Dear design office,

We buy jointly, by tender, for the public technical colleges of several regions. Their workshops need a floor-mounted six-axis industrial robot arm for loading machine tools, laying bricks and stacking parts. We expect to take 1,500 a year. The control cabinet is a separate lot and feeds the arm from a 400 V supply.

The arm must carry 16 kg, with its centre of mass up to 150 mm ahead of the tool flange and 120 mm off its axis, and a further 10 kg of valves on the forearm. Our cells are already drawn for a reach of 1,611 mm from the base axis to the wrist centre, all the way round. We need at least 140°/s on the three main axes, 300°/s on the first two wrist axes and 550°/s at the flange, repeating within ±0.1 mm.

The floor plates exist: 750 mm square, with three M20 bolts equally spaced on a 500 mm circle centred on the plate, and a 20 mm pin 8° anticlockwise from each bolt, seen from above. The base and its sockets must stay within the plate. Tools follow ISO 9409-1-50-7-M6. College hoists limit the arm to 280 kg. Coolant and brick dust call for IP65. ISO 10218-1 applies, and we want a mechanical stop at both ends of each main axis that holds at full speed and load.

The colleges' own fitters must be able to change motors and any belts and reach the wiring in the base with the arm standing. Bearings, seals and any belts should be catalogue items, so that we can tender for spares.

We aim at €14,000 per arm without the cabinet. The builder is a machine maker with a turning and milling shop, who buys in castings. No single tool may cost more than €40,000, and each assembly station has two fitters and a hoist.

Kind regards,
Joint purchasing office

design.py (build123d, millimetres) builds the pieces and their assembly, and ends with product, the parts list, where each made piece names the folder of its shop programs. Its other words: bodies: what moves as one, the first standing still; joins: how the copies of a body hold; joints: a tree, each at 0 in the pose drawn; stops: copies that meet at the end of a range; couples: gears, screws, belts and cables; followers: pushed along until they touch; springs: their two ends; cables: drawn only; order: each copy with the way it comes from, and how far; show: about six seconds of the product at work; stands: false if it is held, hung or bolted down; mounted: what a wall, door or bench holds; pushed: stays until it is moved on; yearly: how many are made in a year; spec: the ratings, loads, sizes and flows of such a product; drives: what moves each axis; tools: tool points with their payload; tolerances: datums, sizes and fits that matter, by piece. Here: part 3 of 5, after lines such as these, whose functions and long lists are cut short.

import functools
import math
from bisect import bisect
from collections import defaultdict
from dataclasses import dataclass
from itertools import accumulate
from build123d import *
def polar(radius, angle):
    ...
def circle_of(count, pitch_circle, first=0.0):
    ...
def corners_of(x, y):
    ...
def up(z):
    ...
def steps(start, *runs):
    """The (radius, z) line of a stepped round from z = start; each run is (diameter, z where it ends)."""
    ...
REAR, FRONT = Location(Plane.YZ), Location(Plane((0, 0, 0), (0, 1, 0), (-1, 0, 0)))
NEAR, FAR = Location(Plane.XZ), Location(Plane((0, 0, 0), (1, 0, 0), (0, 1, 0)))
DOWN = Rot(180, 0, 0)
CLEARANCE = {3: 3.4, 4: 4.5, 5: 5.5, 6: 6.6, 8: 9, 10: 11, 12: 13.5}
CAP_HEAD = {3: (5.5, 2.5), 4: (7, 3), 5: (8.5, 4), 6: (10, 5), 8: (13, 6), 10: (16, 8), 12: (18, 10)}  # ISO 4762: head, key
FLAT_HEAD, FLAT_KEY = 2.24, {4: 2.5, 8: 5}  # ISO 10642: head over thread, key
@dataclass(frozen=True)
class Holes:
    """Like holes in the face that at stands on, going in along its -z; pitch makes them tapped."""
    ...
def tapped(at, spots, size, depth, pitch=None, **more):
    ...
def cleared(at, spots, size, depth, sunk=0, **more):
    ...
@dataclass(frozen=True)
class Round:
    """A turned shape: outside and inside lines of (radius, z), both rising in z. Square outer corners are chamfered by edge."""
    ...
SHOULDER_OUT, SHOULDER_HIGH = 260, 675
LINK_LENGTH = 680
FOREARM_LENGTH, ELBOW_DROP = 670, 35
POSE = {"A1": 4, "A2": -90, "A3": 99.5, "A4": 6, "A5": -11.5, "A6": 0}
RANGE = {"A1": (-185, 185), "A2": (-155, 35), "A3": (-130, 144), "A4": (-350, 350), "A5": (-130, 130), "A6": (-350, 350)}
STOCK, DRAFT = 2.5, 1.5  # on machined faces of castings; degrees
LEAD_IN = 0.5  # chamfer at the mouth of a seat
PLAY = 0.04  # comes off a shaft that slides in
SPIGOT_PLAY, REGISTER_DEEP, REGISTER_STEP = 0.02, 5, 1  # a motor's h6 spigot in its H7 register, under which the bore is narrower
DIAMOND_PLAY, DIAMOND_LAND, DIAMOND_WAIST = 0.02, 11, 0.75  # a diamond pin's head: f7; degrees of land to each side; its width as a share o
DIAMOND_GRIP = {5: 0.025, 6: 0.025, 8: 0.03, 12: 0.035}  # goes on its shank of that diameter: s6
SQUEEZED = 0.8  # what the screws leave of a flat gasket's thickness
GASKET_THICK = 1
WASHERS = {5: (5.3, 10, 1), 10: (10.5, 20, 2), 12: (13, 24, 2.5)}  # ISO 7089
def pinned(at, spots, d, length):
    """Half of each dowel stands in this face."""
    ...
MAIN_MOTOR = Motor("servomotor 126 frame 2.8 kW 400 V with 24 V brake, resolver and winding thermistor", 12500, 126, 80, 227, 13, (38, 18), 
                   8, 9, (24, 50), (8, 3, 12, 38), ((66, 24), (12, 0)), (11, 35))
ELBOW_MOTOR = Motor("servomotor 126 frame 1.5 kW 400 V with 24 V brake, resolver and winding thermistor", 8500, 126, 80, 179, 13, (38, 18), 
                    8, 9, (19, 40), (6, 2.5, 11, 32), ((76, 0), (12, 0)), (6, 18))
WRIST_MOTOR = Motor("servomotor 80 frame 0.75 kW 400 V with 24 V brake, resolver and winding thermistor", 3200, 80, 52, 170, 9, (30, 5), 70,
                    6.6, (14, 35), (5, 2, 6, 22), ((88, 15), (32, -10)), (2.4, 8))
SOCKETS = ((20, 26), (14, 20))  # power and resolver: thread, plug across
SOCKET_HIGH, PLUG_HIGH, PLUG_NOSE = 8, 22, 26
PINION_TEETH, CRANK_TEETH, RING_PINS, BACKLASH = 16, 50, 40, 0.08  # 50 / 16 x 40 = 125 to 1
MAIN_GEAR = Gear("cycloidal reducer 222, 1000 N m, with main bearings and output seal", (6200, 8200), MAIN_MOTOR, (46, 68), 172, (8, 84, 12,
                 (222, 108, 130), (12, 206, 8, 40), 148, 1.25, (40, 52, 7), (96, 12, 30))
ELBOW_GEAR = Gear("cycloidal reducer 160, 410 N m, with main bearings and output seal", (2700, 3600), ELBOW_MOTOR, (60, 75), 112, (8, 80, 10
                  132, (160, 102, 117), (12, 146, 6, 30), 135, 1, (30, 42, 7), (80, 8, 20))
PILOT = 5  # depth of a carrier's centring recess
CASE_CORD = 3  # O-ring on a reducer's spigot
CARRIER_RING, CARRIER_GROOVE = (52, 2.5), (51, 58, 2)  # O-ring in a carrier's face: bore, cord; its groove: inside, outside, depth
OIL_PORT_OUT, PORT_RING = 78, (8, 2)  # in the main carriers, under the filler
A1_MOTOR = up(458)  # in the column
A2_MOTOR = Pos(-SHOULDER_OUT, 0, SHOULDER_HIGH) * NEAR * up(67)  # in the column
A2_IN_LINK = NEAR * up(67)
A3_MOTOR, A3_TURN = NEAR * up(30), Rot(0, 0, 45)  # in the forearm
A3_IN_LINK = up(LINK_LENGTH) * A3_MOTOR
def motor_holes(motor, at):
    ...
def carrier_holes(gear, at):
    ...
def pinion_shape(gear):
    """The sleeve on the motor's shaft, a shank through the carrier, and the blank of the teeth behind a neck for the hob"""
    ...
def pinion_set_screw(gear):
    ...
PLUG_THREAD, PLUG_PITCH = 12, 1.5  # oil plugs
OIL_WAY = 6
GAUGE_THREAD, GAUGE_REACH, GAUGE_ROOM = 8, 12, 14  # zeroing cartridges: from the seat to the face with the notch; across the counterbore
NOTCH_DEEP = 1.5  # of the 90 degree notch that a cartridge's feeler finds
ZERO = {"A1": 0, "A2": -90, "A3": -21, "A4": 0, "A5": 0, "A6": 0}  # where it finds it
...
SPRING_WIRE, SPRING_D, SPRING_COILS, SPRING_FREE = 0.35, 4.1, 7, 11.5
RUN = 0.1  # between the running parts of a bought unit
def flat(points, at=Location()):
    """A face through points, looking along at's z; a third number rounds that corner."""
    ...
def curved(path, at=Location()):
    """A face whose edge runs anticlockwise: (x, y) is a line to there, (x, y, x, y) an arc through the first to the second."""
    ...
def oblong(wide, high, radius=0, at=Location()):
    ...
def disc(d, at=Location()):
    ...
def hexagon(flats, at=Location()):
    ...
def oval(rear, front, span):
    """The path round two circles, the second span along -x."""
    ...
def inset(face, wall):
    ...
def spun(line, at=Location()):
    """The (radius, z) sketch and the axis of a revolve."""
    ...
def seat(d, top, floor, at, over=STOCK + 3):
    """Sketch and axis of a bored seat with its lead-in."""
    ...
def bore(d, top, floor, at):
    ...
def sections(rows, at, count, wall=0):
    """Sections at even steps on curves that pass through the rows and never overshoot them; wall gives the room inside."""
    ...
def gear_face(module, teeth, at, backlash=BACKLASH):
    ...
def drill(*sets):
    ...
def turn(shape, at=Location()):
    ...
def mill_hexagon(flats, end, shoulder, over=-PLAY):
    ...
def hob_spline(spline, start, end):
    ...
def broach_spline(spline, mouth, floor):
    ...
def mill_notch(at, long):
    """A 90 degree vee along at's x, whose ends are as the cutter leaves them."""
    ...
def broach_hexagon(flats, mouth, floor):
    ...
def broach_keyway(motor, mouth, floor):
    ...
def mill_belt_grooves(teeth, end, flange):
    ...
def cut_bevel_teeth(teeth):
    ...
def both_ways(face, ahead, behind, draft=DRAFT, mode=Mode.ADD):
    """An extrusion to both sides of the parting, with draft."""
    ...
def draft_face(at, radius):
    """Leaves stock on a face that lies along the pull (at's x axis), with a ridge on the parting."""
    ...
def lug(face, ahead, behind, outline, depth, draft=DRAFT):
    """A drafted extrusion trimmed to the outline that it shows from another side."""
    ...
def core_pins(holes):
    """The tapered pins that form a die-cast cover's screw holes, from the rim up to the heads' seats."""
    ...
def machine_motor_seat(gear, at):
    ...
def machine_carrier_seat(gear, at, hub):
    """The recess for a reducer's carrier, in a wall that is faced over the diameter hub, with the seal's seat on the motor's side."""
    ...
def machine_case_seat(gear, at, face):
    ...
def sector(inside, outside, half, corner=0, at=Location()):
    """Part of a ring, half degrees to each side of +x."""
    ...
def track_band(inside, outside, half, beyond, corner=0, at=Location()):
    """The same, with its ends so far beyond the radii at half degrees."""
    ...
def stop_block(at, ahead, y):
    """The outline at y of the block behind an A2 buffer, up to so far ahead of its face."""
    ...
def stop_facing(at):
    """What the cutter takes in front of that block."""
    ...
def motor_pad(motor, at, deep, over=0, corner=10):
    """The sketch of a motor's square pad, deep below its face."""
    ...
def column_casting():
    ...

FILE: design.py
@functools.cache
def column_cores():
    """The scoop round the A1 motor with the harness duct, and the block that forms the face of the gauge lug."""
    with BuildPart() as room:
        for outline in (SCOOP_ROOM, NECK_BOX):
            add(lug(flat(outline, NEAR), 140, 140, inset(flat(SCOOP_PLAN), SCOOP_WALL), 900, 0))
        extrude([disc(d, Pos(BULKHEAD_SIDES[0] - 14, y, z) * REAR) for y, z, d in NECK_WINDOWS], BULKHEAD_SIDES[1] - BULKHEAD_SIDES[0] + 15)
        both_ways(flat(DUCT_SIDE, NEAR), 42, 42)
        revolve(*bore(254, 150, -150, SHOULDER_AXIS), mode=Mode.SUBTRACT)
        extrude([stop_block(at, 0, 34) for at in A2_STOPS], 40, mode=Mode.SUBTRACT)
        extrude(motor_pad(MAIN_MOTOR, A1_MOTOR, 60, 2, 20), 60 + STOCK, taper=1, mode=Mode.SUBTRACT)
        extrude(oblong(30, 44, 12, A1_FILLER[0].at * Pos(0, -7, -28)), 28, taper=3, mode=Mode.SUBTRACT)
        extrude(disc(MAIN_MOTOR.spigot - 4, A1_MOTOR * up(STOCK)), -MAIN_GEAR.wall[0], taper=DRAFT)
    with BuildPart() as block:
        extrude(flat([(-322, 780), (-314, 880), (-226, 880), (-222, 780)], NEAR), -COLUMN_LUG_SIDES[0], taper=DRAFT)
        add(column_casting(), mode=Mode.SUBTRACT)
    return [room.part, block.part]


def make_rotating_column():
    with BuildPart() as part:
        add(column_casting())
        add(column_cores()[0], mode=Mode.SUBTRACT)
        for at, hub in ((A1_MOTOR, A1_HUB_D + 4), (A2_MOTOR, 216)):
            extrude(motor_pad(MAIN_MOTOR, at, 0, 2), STOCK + 1, mode=Mode.SUBTRACT)
            machine_motor_seat(MAIN_GEAR, at)
            machine_carrier_seat(MAIN_GEAR, at, hub)
            drill(motor_holes(MAIN_MOTOR, at))
        extrude(oblong(600, 480, at=up(PLATE_FACE)), -10, mode=Mode.SUBTRACT)
        extrude(DOG_AT * dog_foot(PLAY), DOG_SUNK + 1, mode=Mode.SUBTRACT)
        extrude([stop_facing(at) for at in A2_STOPS], A2_STOP_TOP, mode=Mode.SUBTRACT)
        revolve(*bore(GLAND_D + 4, STOCK + 1, 0, HARNESS_HOLE.at), mode=Mode.SUBTRACT)
        drill(*A1_FILLER, *A2_FILLER, FORK_LIFT_TAPS, COLUMN_CLIP_TAP, DOG_TAPS, *A2_BUFFER_TAPS, A1_GAUGE, A2_GAUGE, HARNESS_HOLE,
              gland_taps(HARNESS_HOLE), SHOULDER_LEADS, COLUMN_EARTH_TAP)
    return part.part


def dog_foot(play=0):
    return track_band(DOG_FOOT[0] - play, DOG_FOOT[1] + play, DOG_FOOT_HALF, play, 7 * (play >= 0))


def dog_tooth():
    return sector(*FINGER, DOG_HALF, 1, up(DOG_THICK))


def make_stop_dog():
    with BuildPart() as part:
        extrude(dog_foot(), DOG_THICK)
        extrude(dog_tooth(), DOG_FOOT_LOW - DOG_LOW)
        drill(DOG_HOLES)
    return part.part


# ---------------------------------------------------------------- Link arm

ALONG_LINK = Location(Plane((0, 0, 0), (0, 0, 1), (-1, 0, 0)))


def link_side(y, z0, z1):
    return flat([(y[0], z0), (y[1], z0), (y[1], z1), (y[0], z1)], REAR)


def outlet_boss():
    x, y, z = OUTLET_SPOT
    with BuildPart() as part:
        extrude(oblong(GLAND_D + 4, GLAND_D - 4, 35, Pos(x - 40, y, z) * REAR), 80, taper=DRAFT)
        split(bisect_by=Plane(OUTLET), keep=Keep.BOTTOM)
    return part.part

@functools.cache
def link_casting():
    y, z, d, high = LINK_KNOB
    with BuildPart() as part:
        loft(sections(LINK_ROWS, ALONG_LINK, 18))
        revolve(*spun(LOWER_HUB, LOWER_AXIS))
        revolve(*spun(UPPER_HUB, UPPER_AXIS))
        add(lug(link_side(LINK_LUG_SIDES, 90, 180), 60, 60, flat(LINK_LUG, NEAR), 200))
        add(lug(link_side((LINK_LUG_SIDES[0], LUG_CHEEK_SIDE), 50, 180), 1, 130, flat(LUG_CHEEK, NEAR), 200, 1))
        add(lug(link_side(HUB_PAD_SIDES, *HUB_PAD_ENDS), 1, 130, disc(2 * HUB_PAD, NEAR), 200, 1))
        for outline, sides in ((HORNS, HORN_SIDES), (HORN_PAD, HORN_PAD_SIDES), (STOP_LUG, STOP_LUG_SIDES)):
            add(lug(link_side(sides, LINK_LENGTH - 70, LINK_LENGTH + 90), 150, 150, flat(outline, ELBOW_AXIS), 200, 1))
        revolve(*spun([(0, 0), (d / 2, 0), (d / 2, high, 10), (0, high + 2)], Pos(0, y, LINK_LENGTH + z)))
        add(outlet_boss())
        extrude(disc(GLAND_D + 4, OUTLET), 25, taper=-15, mode=Mode.SUBTRACT)
        draft_face(A2_CASE_HOLES.at, 175)
        draft_face(A3_CASE_HOLES.at, 140)
    return part.part


@functools.cache
def link_cores():
    """The hollow, held at the backs of both hubs, and the two oil pockets."""
    with BuildPart() as room:
        loft(sections(LINK_ROWS, ALONG_LINK, 18, LINK_WALL))
        revolve(*spun(LOWER_HUB_ROOM, LOWER_AXIS))
        revolve(*spun(UPPER_HUB_ROOM, UPPER_AXIS))
        for hole, boss in zip(LINK_HOLES, LINK_HOLE_BOSSES):
            revolve(*bore(boss, 50, -16, hole.at), mode=Mode.SUBTRACT)
        for hole in LINK_HOLES[:2]:
            r = hole.d / 2 - STOCK
            revolve(*spun([(0, -40), (r, -40), (r, 45), (0, 46)], hole.at))
    pockets = []
    for gear, at in ((MAIN_GEAR, A2_IN_LINK), (ELBOW_GEAR, A3_IN_LINK)):
        with BuildPart() as pocket:
            r, floor, end = gear.case / 2 - STOCK, STOCK - gear.floor, 45 - gear.flange[2]
            revolve(*spun([(0, floor), (r, floor, 4), (r, end), (0, end + 3)], at))
        pockets.append(pocket.part)
    return [room.part, *pockets]


def make_link_arm():
    with BuildPart() as part:
        add(link_casting())
        add(link_cores(), mode=Mode.SUBTRACT)
        machine_case_seat(MAIN_GEAR, A2_IN_LINK, 344)
        machine_case_seat(ELBOW_GEAR, A3_IN_LINK, 284)
        extrude(oblong(STOP_BLOCK_SIZE[0] + 22, STOP_BLOCK_SIZE[1], 10, STOP_BLOCK), STOP_SLOT, mode=Mode.SUBTRACT)
        for hole, face in zip(LINK_HOLES, LINK_HOLE_FACES):
            revolve(*bore(face, 25, 0, hole.at), mode=Mode.SUBTRACT)
        drill(*LINK_HOLES, *map(gland_taps, LINK_HOLES[::2]), STOP_LUG_HOLES, A3_GAUGE, A2_DRAIN, A3_DRAIN, LINK_EARTH_TAP)
        mill_notch(*A2_NOTCH)
    return part.part


def make_stop_block():
    long, wide, high = STOP_BLOCK_SIZE
    with BuildPart() as part:
        extrude(oblong(long, wide - PLAY), high)
        drill(STOP_BLOCK_TAPS, STOP_BLOCK_STUDS)
    return part.part


# ---------------------------------------------------------------- Forearm


def motor_steps():
    """(from z, to z, face) of the three pads on the forearm's back, from below."""
    seats = sorted((at.position for at in WRIST_MOTOR_SEATS.values()), key=lambda p: p.Z)
    return [(p.Z - MOTOR_PITCH / 2, p.Z + MOTOR_PITCH / 2, p.X) for p in seats]


def motor_faces():
    """(place, width, height) of the cuts that face those pads; the outer two run out over the casting's edge."""
    over = {"A4": -10, "A5": 10, "A6": 0}
    return [(at * Pos(0, over[axis] / 2), 110, MOTOR_PITCH + abs(over[axis])) for axis, at in WRIST_MOTOR_SEATS.items()]


@functools.cache
def forearm_casting():
    (z0, z1, low), (_, z2, middle), (_, z3, top) = motor_steps()
    pads = [(130, z0 - 2), (low + 4, z0 - 2), (low + 4, z1 - 3), (middle + 4, z1 - 3), (middle + 4, z2 + 3), (top + 4, z2 + 3), (top + 4, z3 + 2),
            (130, z3 + 2)]
    with BuildPart() as part:
        loft(sections(FOREARM_ROWS, NEAR, 20))
        revolve(*spun(FOREARM_FLARE, SHAFT_LINE))
        draft_face(SHAFT_LINE * up(FOREARM_FACE) * DOWN, 80)
        revolve(*spun(ELBOW_DRUM, NEAR))
        extrude(motor_pad(ELBOW_MOTOR, A3_MOTOR * A3_TURN, 30, 4), 30 + STOCK, taper=DRAFT)
        extrude(flat(DRUM_LUG, NEAR), -DRUM_LUG_WIDE, taper=DRAFT)
        extrude(flat(STOP_DOG, NEAR * up(-DRUM_FACE - STOCK)), DRUM_FACE + STOCK, taper=-1)
        both_ways(flat(pads, NEAR), 41, 41)
        wide, long = LOAD_PAD_SIZE
        add(lug(flat([(-20, -40), (-20, STOCK), (20, STOCK), (20, -40)], LOAD_PAD_AT * NEAR), long, long,
                flat([(0, -long / 2 - 4), (wide / 2, 4 - long / 2, 6), (wide / 2 + 1, 0), (wide / 2, long / 2 - 4, 6), (0, long / 2 + 4),
                      (-wide / 2, long / 2 - 4, 6), (-wide / 2 - 1, 0), (-wide / 2, 4 - long / 2, 6)], LOAD_PAD_AT), 50))
        extrude(oblong(*BELT_PAD_SIZE, BELT_PAD * up(STOCK)), -BELT_COVER.position.Y - STOCK, taper=-1)
        for x, d, z, _ in LOAD_BOSSES:
            revolve(*spun([(0, -36), (d / 2 + 1, -36), (d / 2, STOCK - 0.5, 2), (0, STOCK)], Pos(x, 0, z)))
    return part.part


@functools.cache
def forearm_cores():
    """The tube, held at the wrist flange and the A3 motor's opening, and the belt room, held at the three motor openings."""
    wide, z0, z1, back = BELT_ROOM
    r = WRIST_PILOT / 2 - 3
    with BuildPart() as tube:
        loft(sections(FOREARM_ROWS, NEAR, 20, FOREARM_WALL))
        split(bisect_by=Plane.YZ.offset(BULKHEAD[0]), keep=Keep.BOTTOM)
        split(bisect_by=Plane.YZ.offset(SUPPORT.outside[-1][1] + FOREARM_WALL), keep=Keep.TOP)  # leaves the shaft support's shoulder
        extrude(motor_pad(ELBOW_MOTOR, A3_MOTOR * A3_TURN, 9, 16), 30, mode=Mode.SUBTRACT)
        extrude([disc(22, at) for at in motor_holes(ELBOW_MOTOR, A3_MOTOR * A3_TURN).places], -28, mode=Mode.SUBTRACT)
        extrude([disc(20, tap.at * up(-20)) for tap in LOAD_TAPS[1:3]], 20, mode=Mode.SUBTRACT)
        extrude(flat(STOP_DOG, NEAR * up(-20)), -40, mode=Mode.SUBTRACT)
        extrude(disc(176, A3_MOTOR * up(STOCK - ELBOW_GEAR.wall[0])), -30, mode=Mode.SUBTRACT)
        extrude(disc(ELBOW_MOTOR.spigot - 4, A3_MOTOR * up(STOCK - ELBOW_GEAR.wall[0])), 100, taper=1)
        revolve(*spun([(0, FOREARM_FACE - 62), (r, FOREARM_FACE - 60), (r, -370), (0, -370)], SHAFT_LINE))
    with BuildPart() as belts:
        extrude(oblong(wide, z1 - z0, 30, Pos(BULKHEAD[1] + STOCK, 0, (z0 + z1) / 2) * REAR), back - BULKHEAD[1] - STOCK)
        extrude(oblong(100, MOTOR_PITCH, at=Pos(MOTOR_WALL, 0, -ELBOW_DROP - MOTOR_PITCH) * REAR), 20, mode=Mode.SUBTRACT)
        for at in WRIST_MOTOR_SEATS.values():
            r, start = WRIST_MOTOR.spigot / 2 - STOCK, MOTOR_WALL - 5 - at.position.X
            revolve(*spun([(0, start), (r, start), (r, 40), (0, 42)], at))
    return [tube.part, belts.part]


def make_forearm():
    with BuildPart() as part:
        add(forearm_casting())
        add(forearm_cores(), mode=Mode.SUBTRACT)
        # Wrist flange
        revolve(*bore(170, FOREARM_FACE, FOREARM_FACE - 8, SHAFT_LINE), mode=Mode.SUBTRACT)
        revolve(*seat(WRIST_PILOT, -FOREARM_FACE, -SUPPORT.outside[-1][1], SHAFT_LINE * DOWN), mode=Mode.SUBTRACT)
        extrude([disc(SCALLOP_D, WRIST_BOLTS.at * Pos(*spot)) for spot in circle_of(8, 2 * SCALLOP_OUT, 22.5)], SCALLOP_LONG, mode=Mode.SUBTRACT)
        # Elbow
        extrude(motor_pad(ELBOW_MOTOR, A3_MOTOR * A3_TURN, 0, 4), 20, mode=Mode.SUBTRACT)
        machine_motor_seat(ELBOW_GEAR, A3_MOTOR)
        revolve(*bore(280, DRUM_FACE + 4, DRUM_FACE, FAR), mode=Mode.SUBTRACT)
        machine_carrier_seat(ELBOW_GEAR, A3_MOTOR, ELBOW_GEAR.case + 2)
        # Wrist motors and the rear bearing of their shafts
        for at, wide, long in motor_faces():
            extrude(oblong(wide, long, at=at), 45, mode=Mode.SUBTRACT)
        for axis, at in WRIST_MOTOR_SEATS.items():
            revolve(*seat(WRIST_MOTOR_BORES[axis], 0, MOTOR_WALL - 1 - at.position.X, at), mode=Mode.SUBTRACT)
            drill(motor_holes(WRIST_MOTOR, at))
        revolve(*bore(48, BULKHEAD[1] + STOCK + 1, BULKHEAD[1], SHAFT_LINE), mode=Mode.SUBTRACT)
        revolve(*seat(BEARINGS["6806"][1], BULKHEAD[1], ROLL_BEARINGS[1], SHAFT_LINE, 0.5), mode=Mode.SUBTRACT)
        revolve(*bore(37, BULKHEAD[1], BULKHEAD[0] - 1, SHAFT_LINE), mode=Mode.SUBTRACT)
        # Belt window, load and lifting points
        extrude(oblong(*BELT_FACING, 10, BELT_PAD * Pos(5, 0)), STOCK + 1, mode=Mode.SUBTRACT)
        extrude(oblong(*BELT_WINDOW, BELT_COVER), -13, mode=Mode.SUBTRACT)
        extrude([oblong(*(size + 14 for size in LOAD_PAD_SIZE), 10, LOAD_PAD_AT), *(disc(d + 4, Pos(x, 0, z)) for x, d, z, _ in LOAD_BOSSES)], STOCK + 1,
                mode=Mode.SUBTRACT)
        drill(WRIST_BOLTS, GUIDE_HOLES, FOREARM_TOOLING, motor_holes(ELBOW_MOTOR, A3_MOTOR * A3_TURN), BELT_COVER_TAPS, BRACKET_TAPS, *LOAD_TAPS)
        mill_notch(*A3_NOTCH)
    return part.part


def belt_cover_face(window):
    """The cover, or with the window its gasket."""
    with BuildSketch() as sketch:
        add(oblong(*BELT_COVER_SIZE))
        add([oblong(*BELT_WINDOW)] * window + [disc(CLEARANCE[4], Pos(*spot)) for spot in BELT_COVER_SPOTS], mode=Mode.SUBTRACT)
    return sketch.face()


def make_belt_cover():
    with BuildPart() as part:
        extrude(belt_cover_face(False), BELT_COVER_SHEET, dir=(0, 0, 1))
    return part.part


def make_belt_gasket():
    with BuildPart() as part:
        extrude(belt_cover_face(True), GASKET_THICK, dir=(0, 0, 1))
    return part.part


def bracket_face():
    """A tongue on the forearm, and the seat of the clamp."""
    (x, y), half, (long, wide, _) = BRACKET_SPOTS[0], BRACKET_WIDE / 2, CLAMP
    a, b, c, d = (tuple((CLAMP_AT * Pos(*corner)).position)[:2] for corner in corners_of(long / 2, wide / 2))
    return flat([(x - half, y - half, 5), (b[0], y - half, 5), (*c, 5), (*d, 5), (*a, 5), (2 * b[0], y + half, 10), (x - half, y + half, 5)])


def make_clamp_bracket():
    with BuildPart() as part:
        extrude(bracket_face(), BRACKET_THICK)
        drill(BRACKET_HOLES, CLAMP_TAPS)
    return part.part


# ---------------------------------------------------------------- Wrist castings


@functools.cache
def wrist_body_casting():
    with BuildPart() as part:
        revolve(*spun(BODY_CONE, REAR))
        revolve(*spun(NOSE, FAR * Rot(0, 0, 180)))
        revolve(*spun(NOSE_DIMPLE, Pos(NOSE_DIMPLE_AT)), mode=Mode.SUBTRACT)
        for face in (REAR * up(BODY_BACK), FAR * up(NOSE_FAR), NEAR * up(NOSE_NEAR)):
            draft_face(face * Rot(0, 0, 90), 60)
    return part.part


def wrist_body_cores():
    with BuildPart() as part:
        revolve(*spun(NECK_ROOM, REAR))
        extrude(flat(OIL_CHANNELS, NEAR), OIL_CHANNEL_WIDE / 2, both=True)
        revolve(*spun(NOSE_ROOM, FAR * Rot(0, 0, 180)))
    return [part.part]


def make_wrist_body():
    with BuildPart() as part:
        add(wrist_body_casting())
        add(wrist_body_cores(), mode=Mode.SUBTRACT)
        # Roll side
        r = BODY_SPIGOT / 2
        revolve(*spun([(0, BODY_BACK), (r - LEAD_IN, BODY_BACK), (r, BODY_BACK - LEAD_IN), (r, BODY_SHOULDER), (70, BODY_SHOULDER), (70, 170),
                       (0, 170)], REAR), mode=Mode.SUBTRACT)
        revolve(*seat(84, BODY_BACK, BODY_BACK - PILOT, REAR), mode=Mode.SUBTRACT)
        revolve(*bore(NECK_RECESS, BODY_BACK, NECK_SEAT, REAR), mode=Mode.SUBTRACT)
        revolve(*seat(NECK_BORE, NECK_SEAT, 66, REAR, 0.5), mode=Mode.SUBTRACT)
        # Both ends of the nose
        revolve(*bore(116, NOSE_FAR + 6, NOSE_FAR, FAR), mode=Mode.SUBTRACT)
        revolve(*bore(BEND_RECESS, NOSE_FAR, BEND_SEAT, FAR), mode=Mode.SUBTRACT)
        revolve(*seat(BEND_CASE_D, BEND_SEAT, 29, FAR, 0.5), mode=Mode.SUBTRACT)
        revolve(*bore(116, NOSE_NEAR + 6, NOSE_NEAR, NEAR), mode=Mode.SUBTRACT)
        revolve(*seat(SLEEVE_D, NOSE_NEAR, 28, NEAR), mode=Mode.SUBTRACT)
        drill(BODY_TAPS, BODY_PIN, NECK_TAPS, BEND_CASE_TAPS, FORK_SLEEVE_TAPS, *BODY_OIL[0], *BODY_OIL[1])
        mill_notch(*A4_NOTCH)
        mill_notch(*A5_NOTCH)
    return part.part


@functools.cache
def fork_casting():
    (near, far), lean = FORK_GAP, 80 * math.tan(math.radians(1))
    gap = [(near, 0), (near - lean, 80), (far + lean, 80), (far, 0), (far + lean, -80), (near - lean, -80)]
    side = [(-CHEEK_FACE - STOCK - 1, 0), (-CHEEK_FACE - STOCK - 1 + lean, 80), (-100, 80), (-100, -80), (-CHEEK_FACE - STOCK - 1 + lean, -80)]
    with BuildPart() as slot:
        extrude(flat(gap, REAR), 120, both=True)
        extrude(flat(FORK_SLOT, NEAR), 100, both=True, mode=Mode.INTERSECT)
    with BuildPart() as part:
        loft(sections(FORK_ROWS, Location(), 20))
        add(slot.part, mode=Mode.SUBTRACT)
        extrude(flat(side, REAR), 130, both=True, mode=Mode.SUBTRACT)
        extrude(flat([(FORK_FACE - STOCK, 0), (FORK_FACE - 1, 60), (-130, 60), (-130, -60), (FORK_FACE - 1, -60)], NEAR), 100, both=True, mode=Mode.SUBTRACT)
    return part.part


def fork_cores():
    """One core for the gear room and the head's cross bore, one through both cheeks."""
    with BuildPart() as room:
        revolve(*spun([(0, STOCK - HEAD_ROOM_FLOOR), (HEAD_ROOM / 2 - 2, STOCK - HEAD_ROOM_FLOOR, 4), (HEAD_ROOM / 2 - 2, 145), (0, 146)], FRONT))
        revolve(*spun([(0, 0), (SLEEVE_D / 2 - 3, 0), (SLEEVE_D / 2 - 3, 95), (0, 96)], HEAD_SHAFT))
    with BuildPart() as axis:
        revolve(*spun([(0, -96), (26, -95), (26, 115), (0, 116)], FAR * Rot(0, 0, 90)))
    return [room.part, axis.part]


def make_swivel_fork():
    with BuildPart() as part:
        add(fork_casting())
        add(fork_cores(), mode=Mode.SUBTRACT)
        extrude(oblong(300, 200, at=NEAR * up(CHEEK_FACE)), 10, mode=Mode.SUBTRACT)
        revolve(*seat(FORK_SEAT, CHEEK_FACE, FORK_SEAT_FLOOR, NEAR), mode=Mode.SUBTRACT)
        revolve(*bore(FORK_LIP, CHEEK_FACE, 45, NEAR), mode=Mode.SUBTRACT)
        for d, floor in (HEAD_RECESS, HEAD_COLLAR):
            revolve(*bore(d, CHEEK_FACE, floor, HEAD_SHAFT), mode=Mode.SUBTRACT)
        revolve(*seat(SLEEVE_D, HEAD_COLLAR[1], 0, HEAD_SHAFT, 0.5), mode=Mode.SUBTRACT)
        revolve(*bore(94, FORK_OUT + 5, 82, FAR), mode=Mode.SUBTRACT)
        revolve(*seat(64, 82, 60, FAR, 0.5), mode=Mode.SUBTRACT)
        extrude(oblong(200, 200, at=FRONT * up(-FORK_FACE)), 10, mode=Mode.SUBTRACT)
        revolve(*seat(FLANGE_PILOT, -FORK_FACE, 107, FRONT), mode=Mode.SUBTRACT)
        revolve(*bore(HEAD_ROOM, -FORK_FACE, -HEAD_ROOM_FLOOR, FRONT), mode=Mode.SUBTRACT)
        drill(HEAD_SLEEVE_TAPS, COVER_TAPS, IDLER_TAP, FORK_RIM_TAPS, FORK_PINS, FLANGE_CASE_TAPS, A5_GAUGE, *HEAD_OIL, *A5_BUFFER_TAPS)
    return part.part


@functools.cache
def cover_casting():
    """The outer shape and the room of the oval cover."""
    rows = [(-RIM_STOCK, *COVER_ROWS[0][1:]), *COVER_ROWS[1:]]
    with BuildPart() as outer:
        loft([curved(oval(rear, front, COVER_SPAN), up(z)) for z, rear, front in rows])
        wide = COVER_HOLES.sink[0]
        notch = curved([(15, wide / 2), (0, wide / 2), (-wide / 2, 0, 0, -wide / 2), (15, -wide / 2)])
        extrude([at * Rot(0, 0, math.degrees(math.atan2(y, max(x, 0)))) * notch for at, (x, y) in zip(COVER_HOLES.seats, COVER_SPOTS)], 28,
                taper=-1.5, mode=Mode.SUBTRACT)
    with BuildPart() as room:
        loft([curved(oval(rear - COVER_WALL, front - COVER_WALL, COVER_SPAN), up(z - max(z, 0) / 9)) for z, rear, front in rows])
        extrude([disc(COVER_BOSS, Pos(*spot, -2)) for spot in COVER_SPOTS], 40, taper=-1.5, mode=Mode.SUBTRACT)
        core_pins(COVER_HOLES)
    return outer.part, room.part


def make_wrist_cover():
    outer, room = cover_casting()
    with BuildPart() as part:
        add(outer)
        add(room, mode=Mode.SUBTRACT)
        split(bisect_by=Plane.XY)
    return part.part


def cover_gasket_face():
    _, rear, front = COVER_ROWS[0]
    with BuildSketch() as sketch:
        add(curved(oval(rear - COVER_WALL, front - COVER_WALL + 0.5, COVER_SPAN)))
        with Locations(*COVER_SPOTS):
            Circle(COVER_BOSS / 2, mode=Mode.SUBTRACT)
        opening = sketch.faces().sort_by(SortBy.AREA)[-1]
        add(curved(oval(rear - 0.5, front - 0.2, COVER_SPAN)), mode=Mode.REPLACE)
        add(opening, mode=Mode.SUBTRACT)
        with Locations(*COVER_SPOTS):
            Circle(CLEARANCE[4] / 2, mode=Mode.SUBTRACT)
    return sketch.face()


def make_cover_gasket():
    with BuildPart() as part:
        extrude(cover_gasket_face(), GASKET_THICK, dir=(0, 0, 1))
    return part.part


# ---------------------------------------------------------------- Turned pieces


def turned_piece(shape, *holes):
    with BuildPart() as part:
        turn(shape)
        drill(*holes)
    return part.part


def make_wrist_ring():
    return turned_piece(WRIST_RING, RING_TAPS, *RING_GUIDES, ROLL_HUB_HOLES, ROLL_HUB_PIN, SHROUD_HOLES)


def make_roll_shroud():
    return turned_piece(SHROUD, SHROUD_TAPS, A4_GAUGE)


def make_shaft_support():
    return turned_piece(SUPPORT)


def make_neck_sleeve():
    return turned_piece(NECK_SLEEVE, NECK_HOLES)


def make_fork_sleeve():
    return turned_piece(FORK_SLEEVE, FORK_SLEEVE_HOLES)


def make_head_sleeve():
    return turned_piece(HEAD_SLEEVE, HEAD_SLEEVE_HOLES)

def make_fork_hub():
    return turned_piece(FORK_HUB, FORK_HUB_HOLES, FORK_HUB_PINS, FORK_RIM_HOLES, FORK_RIM_PINS)


def make_flange_ring():
    return turned_piece(FLANGE_RING, FLANGE_RING_HOLES)


def make_tool_flange():
    return turned_piece(TOOL_FLANGE, TOOL_TAPS, TOOL_PIN, TOOL_FLANGE_HOLES, TOOL_FLANGE_PINS, ZERO_PIN)


def make_gauge_cartridge():
    wide, deep = GAUGE_SLOT
    with BuildPart() as part:
        turn(GAUGE)
        extrude(oblong(20, wide, at=up(GAUGE_HIGH)), -deep, mode=Mode.SUBTRACT)
    return part.part


def make_feeler():
    return turned_piece(FEELER)


def make_feeler_spring():
    return turned_piece(Round(steps(0, (SPRING_D, FEELER_HEAD - SPRING_FLOOR)), steps(0, (SPRING_D - 2 * SPRING_WIRE, FEELER_HEAD - SPRING_FLOOR)), 0))


def make_idler_post():
    with BuildPart() as part:
        turn(IDLER_POST)
        mill_hexagon(*IDLER_HEX)
        drill(IDLER_HOLE)
    return part.part


def pinion(gear):
    shape = pinion_shape(gear)
    tip = shape.outside[0][1]
    with BuildPart() as part:
        turn(shape)
        extrude(disc(40, up(tip)).cut(gear_face(gear.module, PINION_TEETH, up(tip))), 12, dir=(0, 0, 1), mode=Mode.SUBTRACT)
        broach_keyway(gear.motor, 0, -gear.motor.key[3] - 2)
        drill(pinion_set_screw(gear))
    return part.part


def make_main_pinion():
    return pinion(MAIN_GEAR)


def make_elbow_pinion():
    return pinion(ELBOW_GEAR)


def make_roll_tube():
    with BuildPart() as part:
        turn(ROLL_TUBE)
        hob_spline(ROLL_SPLINE, *ROLL_TEETH_AT)
        mill_hexagon(*ROLL_TUBE_HEX)
    return part.part


def make_bend_tube():
    with BuildPart() as part:
        turn(BEND_TUBE)
        hob_spline(BEND_SPLINE, *BEND_TEETH_AT)
        mill_hexagon(*BEND_TUBE_HEX)
    return part.part


def make_quill_shaft():
    with BuildPart() as part:
        turn(QUILL)
        hob_spline(QUILL_SPLINE, *QUILL_TEETH_AT)
        broach_hexagon(INNER_HEX, QUILL_REAR, QUILL_REAR - QUILL_SOCKET)
    return part.part


def make_inner_coupling():
    with BuildPart() as part:
        turn(INNER_COUPLING)
        broach_hexagon(*INNER_SOCKETS[0])
        broach_spline(*INNER_SOCKETS[1])
    return part.part


def make_motor_coupling():
    with BuildPart() as part:
        turn(COUPLING)
        mill_hexagon(*COUPLING_HEX)
        broach_keyway(WRIST_MOTOR, 0, -WRIST_MOTOR.key[3] - 1)
        drill(COUPLING_SET)
    return part.part


def make_motor_pulley():
    with BuildPart() as part:
        turn(MOTOR_PULLEY)
        mill_belt_grooves(MOTOR_TEETH, -46, -32)
        broach_keyway(WRIST_MOTOR, 0, -46)
        drill(MOTOR_PULLEY_SET)
    return part.part


def hexagon_pulley(shape, teeth, flats, *holes):
    (_, flange), (_, end) = shape.outside[-2:]
    with BuildPart() as part:
        turn(shape)
        mill_belt_grooves(teeth, end, flange)
        broach_hexagon(flats, shape.outside[0][1], end)
        drill(*holes)
    return part.part


def make_roll_pulley():
    return hexagon_pulley(ROLL_PULLEY, ROLL_TEETH, ROLL_HEX, ROLL_PULLEY_SET)


def make_bend_pulley():
    return hexagon_pulley(BEND_PULLEY, BEND_TEETH, BEND_HEX, BEND_PULLEY_SET)


def make_axis_pulley():
    return hexagon_pulley(AXIS_PULLEY, AXIS_TEETH, INNER_HEX)


def make_head_pulley():
    return hexagon_pulley(HEAD_PULLEY, HEAD_TEETH, INNER_HEX)


def bevel_pinion(shape, teeth, drive, *holes):
    with BuildPart() as part:
        turn(shape)
        cut_bevel_teeth(teeth)
        mill_hexagon(*drive)
        drill(*holes)
    return part.part


def make_cross_shaft():
    return bevel_pinion(CROSS_SHAFT, SMALL_BEVEL, CROSS_HEX, CROSS_TAP)


def make_flange_bevel():
    return bevel_pinion(FLANGE_BEVEL, SMALL_BEVEL, FLANGE_BEVEL_HEX, FLANGE_BEVEL_TAP)


def make_bend_bevel():
    return bevel_pinion(BEND_BEVEL, BIG_BEVEL, BEND_BEVEL_HEX, BEND_BEVEL_TAP)


def make_bend_shaft():
    with BuildPart() as part:
        turn(BEND_SHAFT)
        cut_bevel_teeth(BIG_BEVEL)
        broach_spline(*BEND_SHAFT_SOCKET)
    return part.part


# ---------------------------------------------------------------- Bought motors


def motor_room(motor):
    """Diameter, and where the stator, the brake and the resolver begin and end."""
    front, rear = motor.plate + 4, motor.length - 24
    brake = rear - round(motor.length / 7)
    return round(1.3 * motor.rib), (front + 2, brake - 4), (brake, rear), (rear + 2, rear + 16)


def socket_places(motor):
    """Power and resolver socket: z points out of the housing, x to the motor's rear."""
    return [Location(Plane((motor.flange / 2, off, motor.length - back), (0, 0, 1), (1, 0, 0))) for back, off in motor.sockets]


def motor_housing(motor):
    room, (front, _), (_, rear), (_, end) = motor_room(motor)
    journal = motor.shaft[0] + 6 + RUN
    with BuildPart() as part:
        extrude(oblong(motor.flange, motor.flange), motor.plate)
        extrude(disc(1.3 * motor.flange), motor.plate, mode=Mode.INTERSECT)
        extrude(oblong(motor.flange, motor.rib, 1.5), motor.length)
        extrude(oblong(motor.rib, motor.flange, 1.5), motor.length - 5)
        turn(Round(steps(-2.5, (motor.spigot - SPIGOT_PLAY, 1), (motor.cap[0], motor.length + motor.cap[1]))))
        extrude([disc(thread, at) for at, (thread, _) in zip(socket_places(motor), SOCKETS)], SOCKET_HIGH)
        revolve(*spun([(0, -4), *steps(-4, (journal, front - 2), (room, rear), (room / 2, end), (journal - 10, end + 6)), (0, end + 6)]), mode=Mode.SUBTRACT)
        drill(motor.holes)
    return part.part


def motor_stator(motor):
    room, (front, rear), *_ = motor_room(motor)
    bore_d, heads = round(0.6 * room), room / 6
    return turned_piece(Round(steps(front, (room - 8, front + heads), (room, rear - heads), (room - 8, rear)),
                              steps(front, (bore_d + 4, front + heads), (bore_d, rear - heads), (bore_d + 4, rear)), 1))


def motor_rotor(motor):
    room, (front, rear), _, (_, end) = motor_room(motor)
    (shaft, long), (wide, high, start, stop), heads = motor.shaft, motor.key, room / 6
    runs = [(shaft - PLAY / 2, -3), (shaft + 6, front - 2 + RUN / 2), (shaft + 12, front + heads), (round(0.6 * room) - 1, rear - heads),
            (shaft + 4, end - RUN / 2), (shaft - 4, end + 5)]
    with BuildPart() as part:
        turn(Round(steps(-long, *runs)))
        extrude(oblong(stop - start, wide - PLAY / 2, wide / 2 - 0.1, Location(Plane((0, 0, -(start + stop) / 2), (0, 0, 1), (1, 0, 0)))), shaft / 2 + high)
    return part.part


def motor_brake(motor):
    room, _, (front, rear), _ = motor_room(motor)
    return turned_piece(Round(steps(front, (room - 14, front + 6), (room, rear)), steps(front, (motor.shaft[0] + 4 + RUN, rear))))


def motor_resolver(motor):
    room, *_, (front, rear) = motor_room(motor)
    return turned_piece(Round(steps(front, (room / 2, rear)), steps(front, (motor.shaft[0] + 5, rear))))


MOTOR_PARTS = {"housing": (motor_housing, 0.22), "stator": (motor_stator, 0.4), "rotor": (motor_rotor, 0.22), "brake": (motor_brake, 0.15),
               "resolver": (motor_resolver, 0.01)}  # share of the mass


def angled_plug(thread, across):
    """A keyed round plug whose ring screws onto the socket; its cable leaves along x."""
    with BuildPart() as part:
        turn(Round(steps(0, (across - 2, SOCKET_HIGH + 2), (across - 8, PLUG_HIGH))))
        turn(Round(steps(1 - across / 2, (across - 4, 8), (across, PLUG_NOSE)), edge=1.5), up(PLUG_HIGH) * REAR)
        extrude(disc(thread), SOCKET_HIGH, mode=Mode.SUBTRACT)
    return part.part


# ---------------------------------------------------------------- Bought reducers

CRANK_ANGLES = (0, 120, 240)
OIL_PORT = Holes(up(-MAIN_GEAR.wall[1]), [(0, OIL_PORT_OUT)], OIL_WAY, 28, sink=(PORT_RING[0] + 2 * PORT_RING[1], 0.8 * PORT_RING[1]))


def carrier_taps(gear):
    size, length = gear.carrier_bolts[2:]
    return tapped(up(-gear.wall[1]), gear.carrier_spots, size, length - gear.wall[1] + gear.wall[0] + 3)


def case_flange_holes(gear):
    return cleared(up(-gear.flange[1]), gear.case_spots, gear.case_bolts[2], gear.flange[2] - gear.flange[1])


def cord_place(gear):
    return -gear.flange[2] - 9


def case_ring(gear):
    """Bore and cord of the O-ring on the case."""
    return gear.case - 5, CASE_CORD


def carrier_runs(gear):
    """The carrier's steps between the main bearings."""
    return [(round(0.83 * gear.carrier), 6 - gear.end), (gear.carrier - 4, -gear.wall[1] - 34), (gear.carrier - 14, -gear.wall[1] - 22)]


def reducer_case(gear):
    top, (flange, near, far), cord = -gear.wall[1] - PILOT - 2, gear.flange, cord_place(gear)
    outside = steps(-gear.end, (gear.case - PLAY, -far), (flange, -near), (gear.case - PLAY, top))
    inside = steps(-gear.end, *((d + RUN, z + way * RUN / 2) for (d, z), way in zip(carrier_runs(gear), (-1, 1, -1))), (gear.carrier + RUN, top))
    return turned_piece(Round(outside, inside, grooves=((case_ring(gear)[0], cord - 2, cord + 2),)), case_flange_holes(gear))


def crank_stub(gear, play=0):
    return Round(steps(-gear.end - 1, (12 + play, 8 - gear.end - play / 2), (20 + play, 22 - gear.end + play / 2)), edge=0)


def reducer_carrier(gear):
    outside = steps(-gear.end, *carrier_runs(gear), (gear.carrier - PLAY, -gear.wall[1]))
    with BuildPart() as part:
        turn(Round(outside, steps(-gear.end, (gear.module * (PINION_TEETH + 2) + 6, -gear.wall[1]))))
        for angle in CRANK_ANGLES:
            revolve(*spun(crank_stub(gear, RUN).outline, Pos(*polar(gear.crank_out, angle))), mode=Mode.SUBTRACT)
        inside, outside, deep = CARRIER_GROOVE
        extrude(disc(outside, up(-gear.wall[1])).cut(disc(inside, up(-gear.wall[1]))), deep, dir=(0, 0, -1), mode=Mode.SUBTRACT)
        drill(carrier_taps(gear), pinned(up(-gear.wall[1]), gear.dowel_spots, *gear.dowels[1:]), *[OIL_PORT] * (gear is MAIN_GEAR))
    return part.part


def reducer_crank(gear):
    with BuildPart() as part:
        extrude(gear_face(gear.module, CRANK_TEETH, up(-gear.end - 1)), 10, dir=(0, 0, -1))
        turn(crank_stub(gear))
    return part.part


def wrist_reducer_part(reducer, role):
    shape, holes, _ = getattr(reducer, role)
    with BuildPart() as part:
        turn(shape)
        drill(*holes)
        if role == "input":
            (broach_spline if isinstance(reducer.socket[0], Spline) else broach_hexagon)(*reducer.socket)
    return part.part


# ---------------------------------------------------------------- Standard parts


def ring(inside, outside, wide, edge=0):
    return turned_piece(Round(steps(0, (outside, wide)), steps(0, (inside, wide)), edge))


def cap_screw(size, length):
    head, key = CAP_HEAD[size]
    with BuildPart() as part:
        revolve(*spun([(0, -length), (size / 2 - 0.3, -length), (size / 2, 0.3 - length), (size / 2, 0), (head / 2, 0), (head / 2, 0.9 * size),
                       (head / 2 - 0.1 * size, size), (0, size)]))
        broach_hexagon(key, size, 0.45 * size)
    return part.part


def flat_screw(size, length):
    head = FLAT_HEAD * size / 2
    with BuildPart() as part:
        revolve(*spun([(0, -length), (size / 2 - 0.3, -length), (size / 2, 0.3 - length), (size / 2, size / 2 - head), (head, 0), (0, 0)]))
        broach_hexagon(FLAT_KEY[size], 0, -0.4 * size)
    return part.part


def grub(size, length, key):
    """A set screw or a headless plug."""
    with BuildPart() as part:
        revolve(*spun([(0, -length), (size / 2 - 0.6, -length), (size / 2, 0.6 - length), (size / 2, 0), (0, 0)]))
        broach_hexagon(key, 0, -0.4 * length)
    return part.part


def nut(size, flats, high):
    with BuildPart() as part:
        extrude(hexagon(flats), high)
        extrude(disc(size), high, mode=Mode.SUBTRACT)
    return part.part


def bearing_ring(number, side):
    inside, outside, wide = BEARINGS[number]
    race = inside + 0.32 * (outside - inside)
    return ring(inside, race, wide) if side == "inner" else ring(race + 0.5, outside, wide, 0.3)


def located_ring(number, side):
    inside, outside, wide = BEARINGS[number]
    race = inside + 0.32 * (outside - inside)
    with BuildPart() as part:
        add(bearing_ring(number, side))
        if side == "inner":
            add(up(wide / 2 - 1.55) * ring(race - 2, race + 1, 3.1), mode=Mode.SUBTRACT)
        else:
            add(up(wide / 2 - 1.5) * ring(race - 1.5, race + 1, 3))
    return part.part


def circlip(shaft):
    groove, thick, outside = CIRCLIPS[shaft]
    with BuildPart() as part:
        add(ring(groove, outside, thick))
        extrude(flat([(0, 0), polar(outside, -12), polar(outside, 12)]), thick, mode=Mode.SUBTRACT)
    return part.part


def e_clip():
    groove, outside, thick = E_CLIP
    with BuildPart() as part:
        add(ring(*E_CLIP))
        extrude(oblong(outside, 0.9 * groove, at=Pos(outside / 2, 0)), thick, mode=Mode.SUBTRACT)
    return part.part


def snap_ring(inside, outside, thick):
    with BuildPart() as part:
        add(ring(inside, outside, thick))
        extrude(flat([(0, 0), polar(outside, -12), polar(outside, 12)]), thick, mode=Mode.SUBTRACT)
    return part.part


def wave_spring():
    *diameters, thick = WAVE_SPRING
    middle, swing = (WAVE_ROOM - thick) / 2, (WAVE_ROOM - thick) / 2 + WAVE_PRESS
    edges = [Edge.make_spline([Vector(*polar(d / 2, a), middle + swing * math.cos(math.radians(WAVES * a))) for a in range(5, 356, 5)]) for d in diameters]
    with BuildPart() as part:
        add(Solid.extrude(Face.make_surface_from_curves(*edges), (0, 0, thick)))
    return part.part


def shaft_seal(inside, outside, wide):
    """Its lip opens toward +z."""
    a, b = inside / 2, outside / 2
    t = (b - a) / 15
    with BuildPart() as part:
        revolve(*spun([(a + 2 * t, 0), (b, 0), (b, wide), (b - 3 * t, wide), (b - 3 * t, 3 * t), (a + 5 * t, 3 * t), (a + 5 * t, wide - 2 * t),
                       (a + 2 * t, wide - 2 * t), (a, wide - 5 * t), (a, wide - 6 * t)]))
    return part.part


def filler_plug():
    """With its sealing ring under the collar."""
    with BuildPart() as part:
        turn(Round(steps(-10.5, (PLUG_THREAD, 0), (17, 4.5))))
        broach_hexagon(6, 4.5, -2.5)
    return part.part


def o_ring(inside, cord):
    with BuildPart() as part:
        Torus((inside + cord) / 2, cord / 2)
    return part.part


def dowel(d, length):
    return turned_piece(Round(steps(0, (d, length)), edge=d / 10))


def diamond_pin(d, length):
    """The lower half is round and is pressed in. The upper half bears on two lands along y, so that its hole may stray along x."""
    neck, (x, y), waist = length / 2, polar(d / 2, 90 - DIAMOND_LAND), DIAMOND_WAIST * d / 2
    with BuildPart() as part:
        turn(Round([*steps(0, (d + DIAMOND_GRIP[d], neck - 1)), *steps(neck - 0.5, (d - DIAMOND_PLAY, length))], edge=d / 10))
        relief = flat([(waist, 0), (2 * x - waist, -2 * y), (d, -2 * y), (d, 2 * y), (2 * x - waist, 2 * y)], up(neck - 1))
        for angle in (0, 180):
            extrude(Rot(0, 0, angle) * relief, length, mode=Mode.SUBTRACT)
    return part.part


def belt_runs(wheels, out):
    """(start, end, heading) of each free run, out from the tips of wheels (x, y, radius) that follow anticlockwise; an idler on the back has a negative radius."""
    runs = []
    for (x0, y0, r0), (x1, y1, r1) in zip(wheels, wheels[1:] + wheels[:1]):
        heading = math.degrees(math.atan2(y1 - y0, x1 - x0) + math.asin((r0 - r1) / math.hypot(x1 - x0, y1 - y0)))
        runs.append((Vector(x0, y0) + polar(r0 + out, heading - 90), Vector(x1, y1) + polar(r1 + out, heading - 90), heading))
    return runs


def belt_face(wheels, out):
    runs, path = belt_runs(wheels, out), []
    for (x, y, r), (_, arrives, before), (leaves, _, after) in zip(wheels, runs[-1:] + runs, runs):
        middle = Vector(x, y) + polar(r + out, before - 90 + ((after - before) % 360 - 360 * (r < 0)) / 2)
        path += [(arrives.X, arrives.Y), (middle.X, middle.Y, leaves.X, leaves.Y)]
    return curved(path)


def belt_length(wheels):
    return round(belt_face(wheels, BELT_LINE).outer_wire().length)


def toothed_belt(wheels, wide):
    """Its teeth show on the free runs."""
    with BuildPart() as part:
        extrude(belt_face(wheels, BELT_BACK), wide, dir=(0, 0, 1))
        extrude(belt_face(wheels, 0), wide, dir=(0, 0, 1), mode=Mode.SUBTRACT)
        extrude([disc(BELT_TOOTH[0], Pos(start + polar(s, heading))) for start, end, heading in belt_runs(wheels, BELT_TOOTH[0] / 2 - BELT_TOOTH[1])
                 for s in range(3 * BELT_PITCH, int((end - start).length) - 2 * BELT_PITCH - 2, BELT_PITCH)], wide)
    return part.part


def buffer(sizes):
    if sizes.female:
        return turned_piece(Round(steps(0, (sizes.d, sizes.high)), edge=buffer_edge(sizes)), buffer_thread(sizes))
    return turned_piece(Round(steps(-sizes.stud, (sizes.thread, 0), (sizes.d, sizes.high)), edge=buffer_edge(sizes)))


def grommet(hole, inside):
    """With inside 0 it is a blanking cap."""
    outside = steps(-8, (hole + 0.4, 0), (hole + 2 * GROMMET_RIM, 2))
    return turned_piece(Round(outside, steps(-8, (inside, 2)) if inside else (), 0.6))


def conduit_gland():
    """In two halves; it grips the conduit's ribs, and its insert clamps the cables."""
    outside = steps(-8, (HARNESS_BORE - 0.4, 0), (GLAND_D, GLAND_THICK), (ARM_CONDUIT + 10, GLAND_HIGH))
    return turned_piece(Round(outside, steps(-8, (ARM_CONDUIT - 4.5, 6), (ARM_CONDUIT, GLAND_HIGH)), 0.6), GLAND_HOLES)


def cable_entry():
    _, wide, high = BOARD_WINDOW
    with BuildPart() as part:
        extrude(oblong(wide + 4, high + 4, 8), 2)
        extrude(oblong(wide + 0.4, high + 0.4, 6.2), -9)
        drill(Holes(up(2), [(0, y) for _, y in BOARD_SOCKETS], 5, 11, through=True))
    return part.part


def loop_clip():
    (thick, wide), out = CLIP_BAND, CLIP_EYE[0]
    eye = Pos(CLIP_EYE) * Pos(0, wide / 2) * NEAR
    with BuildPart() as part:
        extrude(oblong(out + 8, wide, at=Pos(out / 2 - 4, 0)), 2 * thick)
        extrude(disc(LOOP_CONDUIT + 2 * thick + 0.2, eye * Pos(0, 0.2)), wide)
        extrude(disc(LOOP_CONDUIT, eye), wide, mode=Mode.SUBTRACT)
        drill(cleared(up(2 * thick), [(0, 0)], 6, 2 * thick))
    return part.part


def clamp_half():
    with BuildPart() as part:
        extrude(oblong(*CLAMP[:2], 6), CLAMP[2])
        extrude(disc(ARM_CONDUIT, NEAR), CLAMP[1], both=True, mode=Mode.SUBTRACT)
        drill(CLAMP_HOLES)
    return part.part


def spacer():
    with BuildPart() as part:
        extrude(hexagon(5.5), SPACER_HIGH)
        extrude(disc(3), -6)
        extrude(disc(3, up(SPACER_HIGH)), -8, mode=Mode.SUBTRACT)
    return part.part


INLET_HOLES, INLET_DEEP = cleared(up(4), POWER_SPOTS, 4, 4), 36
INLET_ROWS, INLET_EARTH = [16 * k - 40 for k in range(6)], (11, -48)
GLAND_HOLES = cleared(up(GLAND_THICK), GLAND_SPOTS, 5, GLAND_THICK)


def power_inlet():
    """A row for each motor, of three phases and the brake's two poles, and an earth contact at each end. The terminals are potted in a back shell."""
    wide, long = POWER_CUTOUT
    with BuildPart() as part:
        extrude(oblong(43, 140, 4), 4)
        extrude(oblong(43, 120, 5), 28)
        extrude(oblong(wide - 1, long - 2, 3), 8 - INLET_DEEP)
        extrude([disc(13, Pos(0, y)) for y in INLET_ROWS] + [disc(7, Pos(*INLET_EARTH))], -INLET_DEEP)
        extrude(oblong(wide, long, 3, up(28)), -14, mode=Mode.SUBTRACT)
        extrude([disc(d, Pos(x, y, 14)) for y in INLET_ROWS for x, d in ((-12, 4), (-5, 4), (2, 4), (8, 1.6), (13, 1.6))], 10)
        extrude([oblong(10, 2, at=Pos(0, y, 14)) for y in (-50, 50)], 12)
        drill(INLET_HOLES)
    return part.part


def data_inlet():
    with BuildPart() as part:
        turn(Round(steps(-12, (DATA_THREAD, 0), (27, 3), (23, 22)), [(0, 10), *steps(10, (19, 22))]))
        extrude([disc(1, Pos(*spot, 10)) for spot in circle_of(9, 12)], 7)
    return part.part


# ---------------------------------------------------------------- Where the links stand

GROUND = Rot(0, 0, POSE["A1"])
COLUMN = Location()
LINK = Pos(-SHOULDER_OUT, 0, SHOULDER_HIGH) * Rot(0, -90 - POSE["A2"], 0)
FOREARM = LINK * up(LINK_LENGTH) * Rot(0, 90 - POSE["A3"], 0)
WRIST = FOREARM * Pos(-FOREARM_LENGTH, 0, -ELBOW_DROP)
BODY = WRIST * Rot(POSE["A4"], 0, 0)
HEAD = BODY * Rot(0, -POSE["A5"], 0)
SHAFTS = FOREARM * SHAFT_LINE
ROLLED = Rot(0, 0, POSE["A4"])

MAIN_DRIVES = {  # size, gear, motor's face, the same on the case's link, the links of carrier and case, the case's sense
    "A1": ("Main", MAIN_GEAR, COLUMN * A1_MOTOR, GROUND * A1_MOTOR, "column", "base", 1),
    "A2": ("Main", MAIN_GEAR, COLUMN * A2_MOTOR, LINK * A2_IN_LINK, "column", "link arm", 1),
    "A3": ("Elbow", ELBOW_GEAR, FOREARM * A3_MOTOR, LINK * A3_IN_LINK, "forearm", "link arm", -1)}
MOTORS = {  # size, motor, place, link, and which way its power and resolver plugs point from the rear
    "A1": ("Main", MAIN_MOTOR, COLUMN * A1_MOTOR, "column", (180, 130)),
    "A2": ("Main", MAIN_MOTOR, COLUMN * A2_MOTOR, "column", (180, 0)),
    "A3": ("Elbow", ELBOW_MOTOR, FOREARM * A3_MOTOR * A3_TURN, "forearm", (180, 0)),
    **{axis: ("Wrist", WRIST_MOTOR, FOREARM * at * Rot(0, 0, 180), "forearm", (0, 0)) for axis, at in WRIST_MOTOR_SEATS.items()}}

# ---------------------------------------------------------------- Lists that the assembly fills

PLACES, BODIES = defaultdict(list), defaultdict(list, base=[])
JOINS, JOINTS, COUPLES, STOPS, SPRINGS, MOTOR_PAIRS, SCREWS = [], [], [], [], [], {}, {}


def xyz(at):
    return [round(v, 3) for v in at.position]


def reamed_within(zone, *sets):
    return {"features": [{"at": xyz(at * up(-holes.depth / 2)), "size": "H7", "position": zone} for holes in sets for at in holes.places]}


def along(at):
    return [round(v, 6) for v in at.z_axis.direction]


def fit(name, body, *places):
    """Gives a body copies of a piece, and returns their names."""
    names = [f"{name}-{len(PLACES[name]) + k + 1}" for k in range(len(places))]
    PLACES[name] += places
    BODIES[body] += names
    return names


def put(copies, at=None, travel=0):
    """A step in which the copies come down the z axis of at."""
    return {"put": copies} | ({"from": along(at), "travel": travel} if at else {})


def way_in(frame, move):
    return [round(v, 3) for v in (frame * Pos(move)).position - frame.position]


def mount(name, body, at, travel, way=Location()):
    return put(fit(name, body, at), at * way, travel)


def group(name, inner, at, travel):
    return [{"group": name, "steps": inner}, put([f"@{name}"], at, travel)]


def screw_in(size, length, body, frame, holes):
    flush = holes.cone == 1
    name = f"{'Flat screw' if flush else 'Screw'} M{size}x{length}"
    SCREWS[name] = f"{'ISO10642' if flush else 'ISO4762'} M{size}x{length}"
    return put(fit(name, body, *(frame * at for at in holes.seats)), frame * holes.at, length + 2)


def screw_on_washers(size, length, body, frame, holes):
    return [put(fit(f"Washer M{size}", body, *(frame * at for at in holes.seats)), frame * holes.at, 4),
            screw_in(size, length, body, frame * up(WASHERS[size][2]), holes)]


def set_screw(length, body, frame, hole):
    """Its tip bears on the shaft."""
    return mount(f"Set screw M5x{length}", body, frame * hole.at * up(length + 1.5 - hole.depth), length + 2)


def press(name, body, at, into, travel, way=Location()):
    step = mount(name, body, at, travel, way)
    JOINS.append([step["put"][0], into, "press"])
    return step


def bearing(number, at, inner, outer):
    """The copies of both rings; inner and outer are (body, the copy that it is pressed on, if any)."""
    copies = []
    for side, (body, seat_of) in (("inner", inner), ("outer", outer)):
        copies += fit(f"Bearing {number} {side} ring", body, at)
        JOINS.extend([[copies[-1], seat_of, "press"]] if seat_of else [])
    return copies


def sprung_on(name, body, at):
    return put(fit(name, body, at)) | {"in_place": "opened"}


def stretched_on(name, body, at, onto):
    step = sprung_on(name, body, at)
    JOINS.append([step["put"][0], onto, "press"])  # it is stretched into its groove
    return step


def press_pins(name, length, body, face, spots, into):
    """Each diamond pin is pressed half way into the face, with its lands square to the radius."""
    return [press(name, body, face * Pos(x, y, -length / 2) * Rot(0, 0, math.degrees(math.atan2(y, x))), into, length) for x, y in spots]

def dowels(body, frame, holes, into):
    return press_pins(f"Dowel {holes.d}", DOWELS[holes.d], body, frame * holes.at, holes.spots, into)


def carrier_dowels(axis, casting):
    """They go into the bare casting, over an anvil in its motor's bore."""
    size, gear, at, _, link, *_ = MAIN_DRIVES[axis]
    return press_pins(f"{size} dowel", gear.dowels[2], link, at * up(-gear.wall[1]) * DOWN, [(x, -y) for x, y in gear.dowel_spots], casting)


def fit_buffers(name, body, places):
    return [mount(name, body, at, BUFFERS[name].stud + 1) for at in places]


def hinge(name, on, at, moves=None):
    limits = {"range": [end - POSE[name] for end in RANGE[name]]} if name in RANGE else {}
    JOINTS.append({"name": name, "type": "hinge", "on": on, "moves": moves or name, "at": xyz(at), "axis": along(at)} | limits)


def couple(follows, drive, between, **how):
    COUPLES.append({"follows": follows, "drive": drive, "between": between} | how)


def plug_places(axis):
    _, motor, at, _, turns = MOTORS[axis]
    return [at * socket * Rot(0, 0, turn) for socket, turn in zip(socket_places(motor), turns)]


def fit_motor(axis, rotor, rotor_at, carried, set_length, set_hole, travel, more=()):
    """A motor with the pinion, pulley or coupling that it carries, then its screws and plugs."""
    size, motor, at, link, _ = MOTORS[axis]
    copies = {part: fit(f"{size} motor {part}", *((rotor, rotor_at) if part == "rotor" else (link, at)))[0] for part in MOTOR_PARTS}
    MOTOR_PAIRS[axis] = [copies["stator"], copies["rotor"]]
    bench = [put(list(copies.values())), mount(carried, rotor, rotor_at, motor.shaft[1] + 2, DOWN), set_screw(set_length, rotor, rotor_at, set_hole), *more]
    screws = screw_on_washers(motor.screw, 20, link, at, motor.holes) if motor is WRIST_MOTOR else [screw_in(motor.screw, 30, link, at, motor.holes)]
    return [*group(f"{axis} motor", bench, at, travel), *screws,
            *(mount(name, link, place, 10) for name, place in zip(("Power plug", "Resolver plug"), plug_places(axis)))]


def last(name):
    return f"{name}-{len(PLACES[name])}"


def fit_main_reducer(axis):
    """Screws the reducer's case to its link, with the O-rings in its carrier."""
    size, gear, at, case_at, link, case_link, _ = MAIN_DRIVES[axis]
    unit = fit(f"{size} reducer case", case_link, case_at) + fit(f"{size} reducer carrier", link, at)
    for k, angle in enumerate(CRANK_ANGLES, 1):
        mesh = angle + 180 - (180 - angle * PINION_TEETH) / CRANK_TEETH  # a gap faces the pinion's tooth
        place = at * Pos(*polar(gear.crank_out, angle)) * Rot(0, 0, mesh)
        unit += fit(f"{size} reducer crank", f"{axis} crank {k}", place)
        hinge(f"{axis} crank {k}", link, place)
    bench = [put(unit), stretched_on(f"{size} reducer O-ring", case_link, case_at * up(cord_place(gear)), unit[0])]
    face = at * up(-gear.wall[1])
    bench.append(mount("Carrier O-ring", link, face * up(-CARRIER_GROOVE[2] / 2), 4))
    if gear is MAIN_GEAR:
        bench.append(mount("Port O-ring", link, at * OIL_PORT.places[0] * up(-OIL_PORT.sink[1] / 2), 4))
    return [*group(f"{axis} reducer", bench, case_at, 40), screw_in(*gear.case_bolts[2:], case_link, case_at, case_flange_holes(gear))]


def fit_main_motor(axis, casting):
    """Screws the casting to the reducer's carrier, seals it and fits the motor."""
    size, gear, at, _, link, _, sense = MAIN_DRIVES[axis]
    rotor, cranks = f"{axis} rotor", [f"{axis} crank {k}" for k in (1, 2, 3)]
    order = [*screw_on_washers(*gear.carrier_bolts[2:], link, at, carrier_holes(gear, Location())),
             press(f"{size} pinion seal", link, at * up(-gear.wall[0]) * DOWN, casting, 12, DOWN),
             *fit_motor(axis, rotor, at, f"{size} pinion", 8 if size == "Main" else 6, pinion_set_screw(gear), gear.end + 16)]
    hinge(rotor, link, at)
    case = next(name for name, place in zip(copies_of(f"{size} reducer case"), PLACES[f"{size} reducer case"]) if (place.position - at.position).length < 1)
    couple(cranks[0], axis, [BODIES[cranks[0]][0], case], ratio=sense * RING_PINS, unit=True)
    couple(rotor, cranks[0], [last(f"{size} pinion"), BODIES[cranks[0]][0]], ratio=-CRANK_TEETH / PINION_TEETH)
    for crank in cranks[1:]:
        couple(crank, rotor, [BODIES[crank][0], last(f"{size} pinion")], ratio=-PINION_TEETH / CRANK_TEETH)
    return order


def copies_of(name):
    return [f"{name}-{k + 1}" for k in range(len(PLACES[name]))]


def fit_gauge(axis, body, at, notched):
    """A zeroing cartridge with its feeler, which reaches the notch in the copy notched when the axis stands at its zero."""
    feeler, stroke = f"{axis} feeler", FEELER_CLEAR + NOTCH_DEEP - 0.05
    bench = [put(fit("Gauge cartridge", body, at)), mount("Feeler spring", body, at * up(SPRING_FLOOR), 15), mount("Feeler", feeler, at, 23),
             sprung_on("E-clip", feeler, at * up(GAUGE_NOSE - E_CLIP[2]))]
    JOINTS.append({"name": feeler, "type": "slide", "on": body, "moves": feeler, "at": xyz(at), "axis": along(at * DOWN), "range": [0, stroke],
                   "after": {axis: ZERO[axis] - POSE[axis]}})
    STOPS.extend([{"joint": feeler, "at": 0, "between": [last("E-clip"), last("Gauge cartridge")]},
                  {"joint": feeler, "at": stroke, "between": [last("Feeler"), notched]}])
    SPRINGS.append({"copy": last("Feeler spring"), "from": [body, xyz(at * up(SPRING_FLOOR))], "to": [feeler, xyz(at * up(FEELER_HEAD))]})
    return group(f"{axis} gauge", bench, at, GAUGE_REACH + 2)


def fit_plugs(body, frame, *holes):
    """A plug with a collar where the hole is spot-faced, and else a taper plug."""
    return [mount("Filler plug", body, frame * hole.seats[0], 14) if hole.sink else mount("Oil plug", body, frame * hole.at * up(-hole.lift), 10 + 2 * hole.lift)
            for hole in holes]


def fit_gland(body, at):
    return [mount("Conduit gland", body, at, 10), screw_in(5, 12, body, at, GLAND_HOLES)]


def lone_screw(size, length, body, at):
    return screw_in(size, length, body, at, cleared(Location(), [(0, 0)], size, 1))


def fit_clip(body, at, travel=5, way=Location()):
    return [mount("Loop clip", body, at, travel, way), lone_screw(6, 12, body, at * up(2 * CLIP_BAND[0]))]


def on_gasket(at):
    return at * up(SQUEEZED * GASKET_THICK)
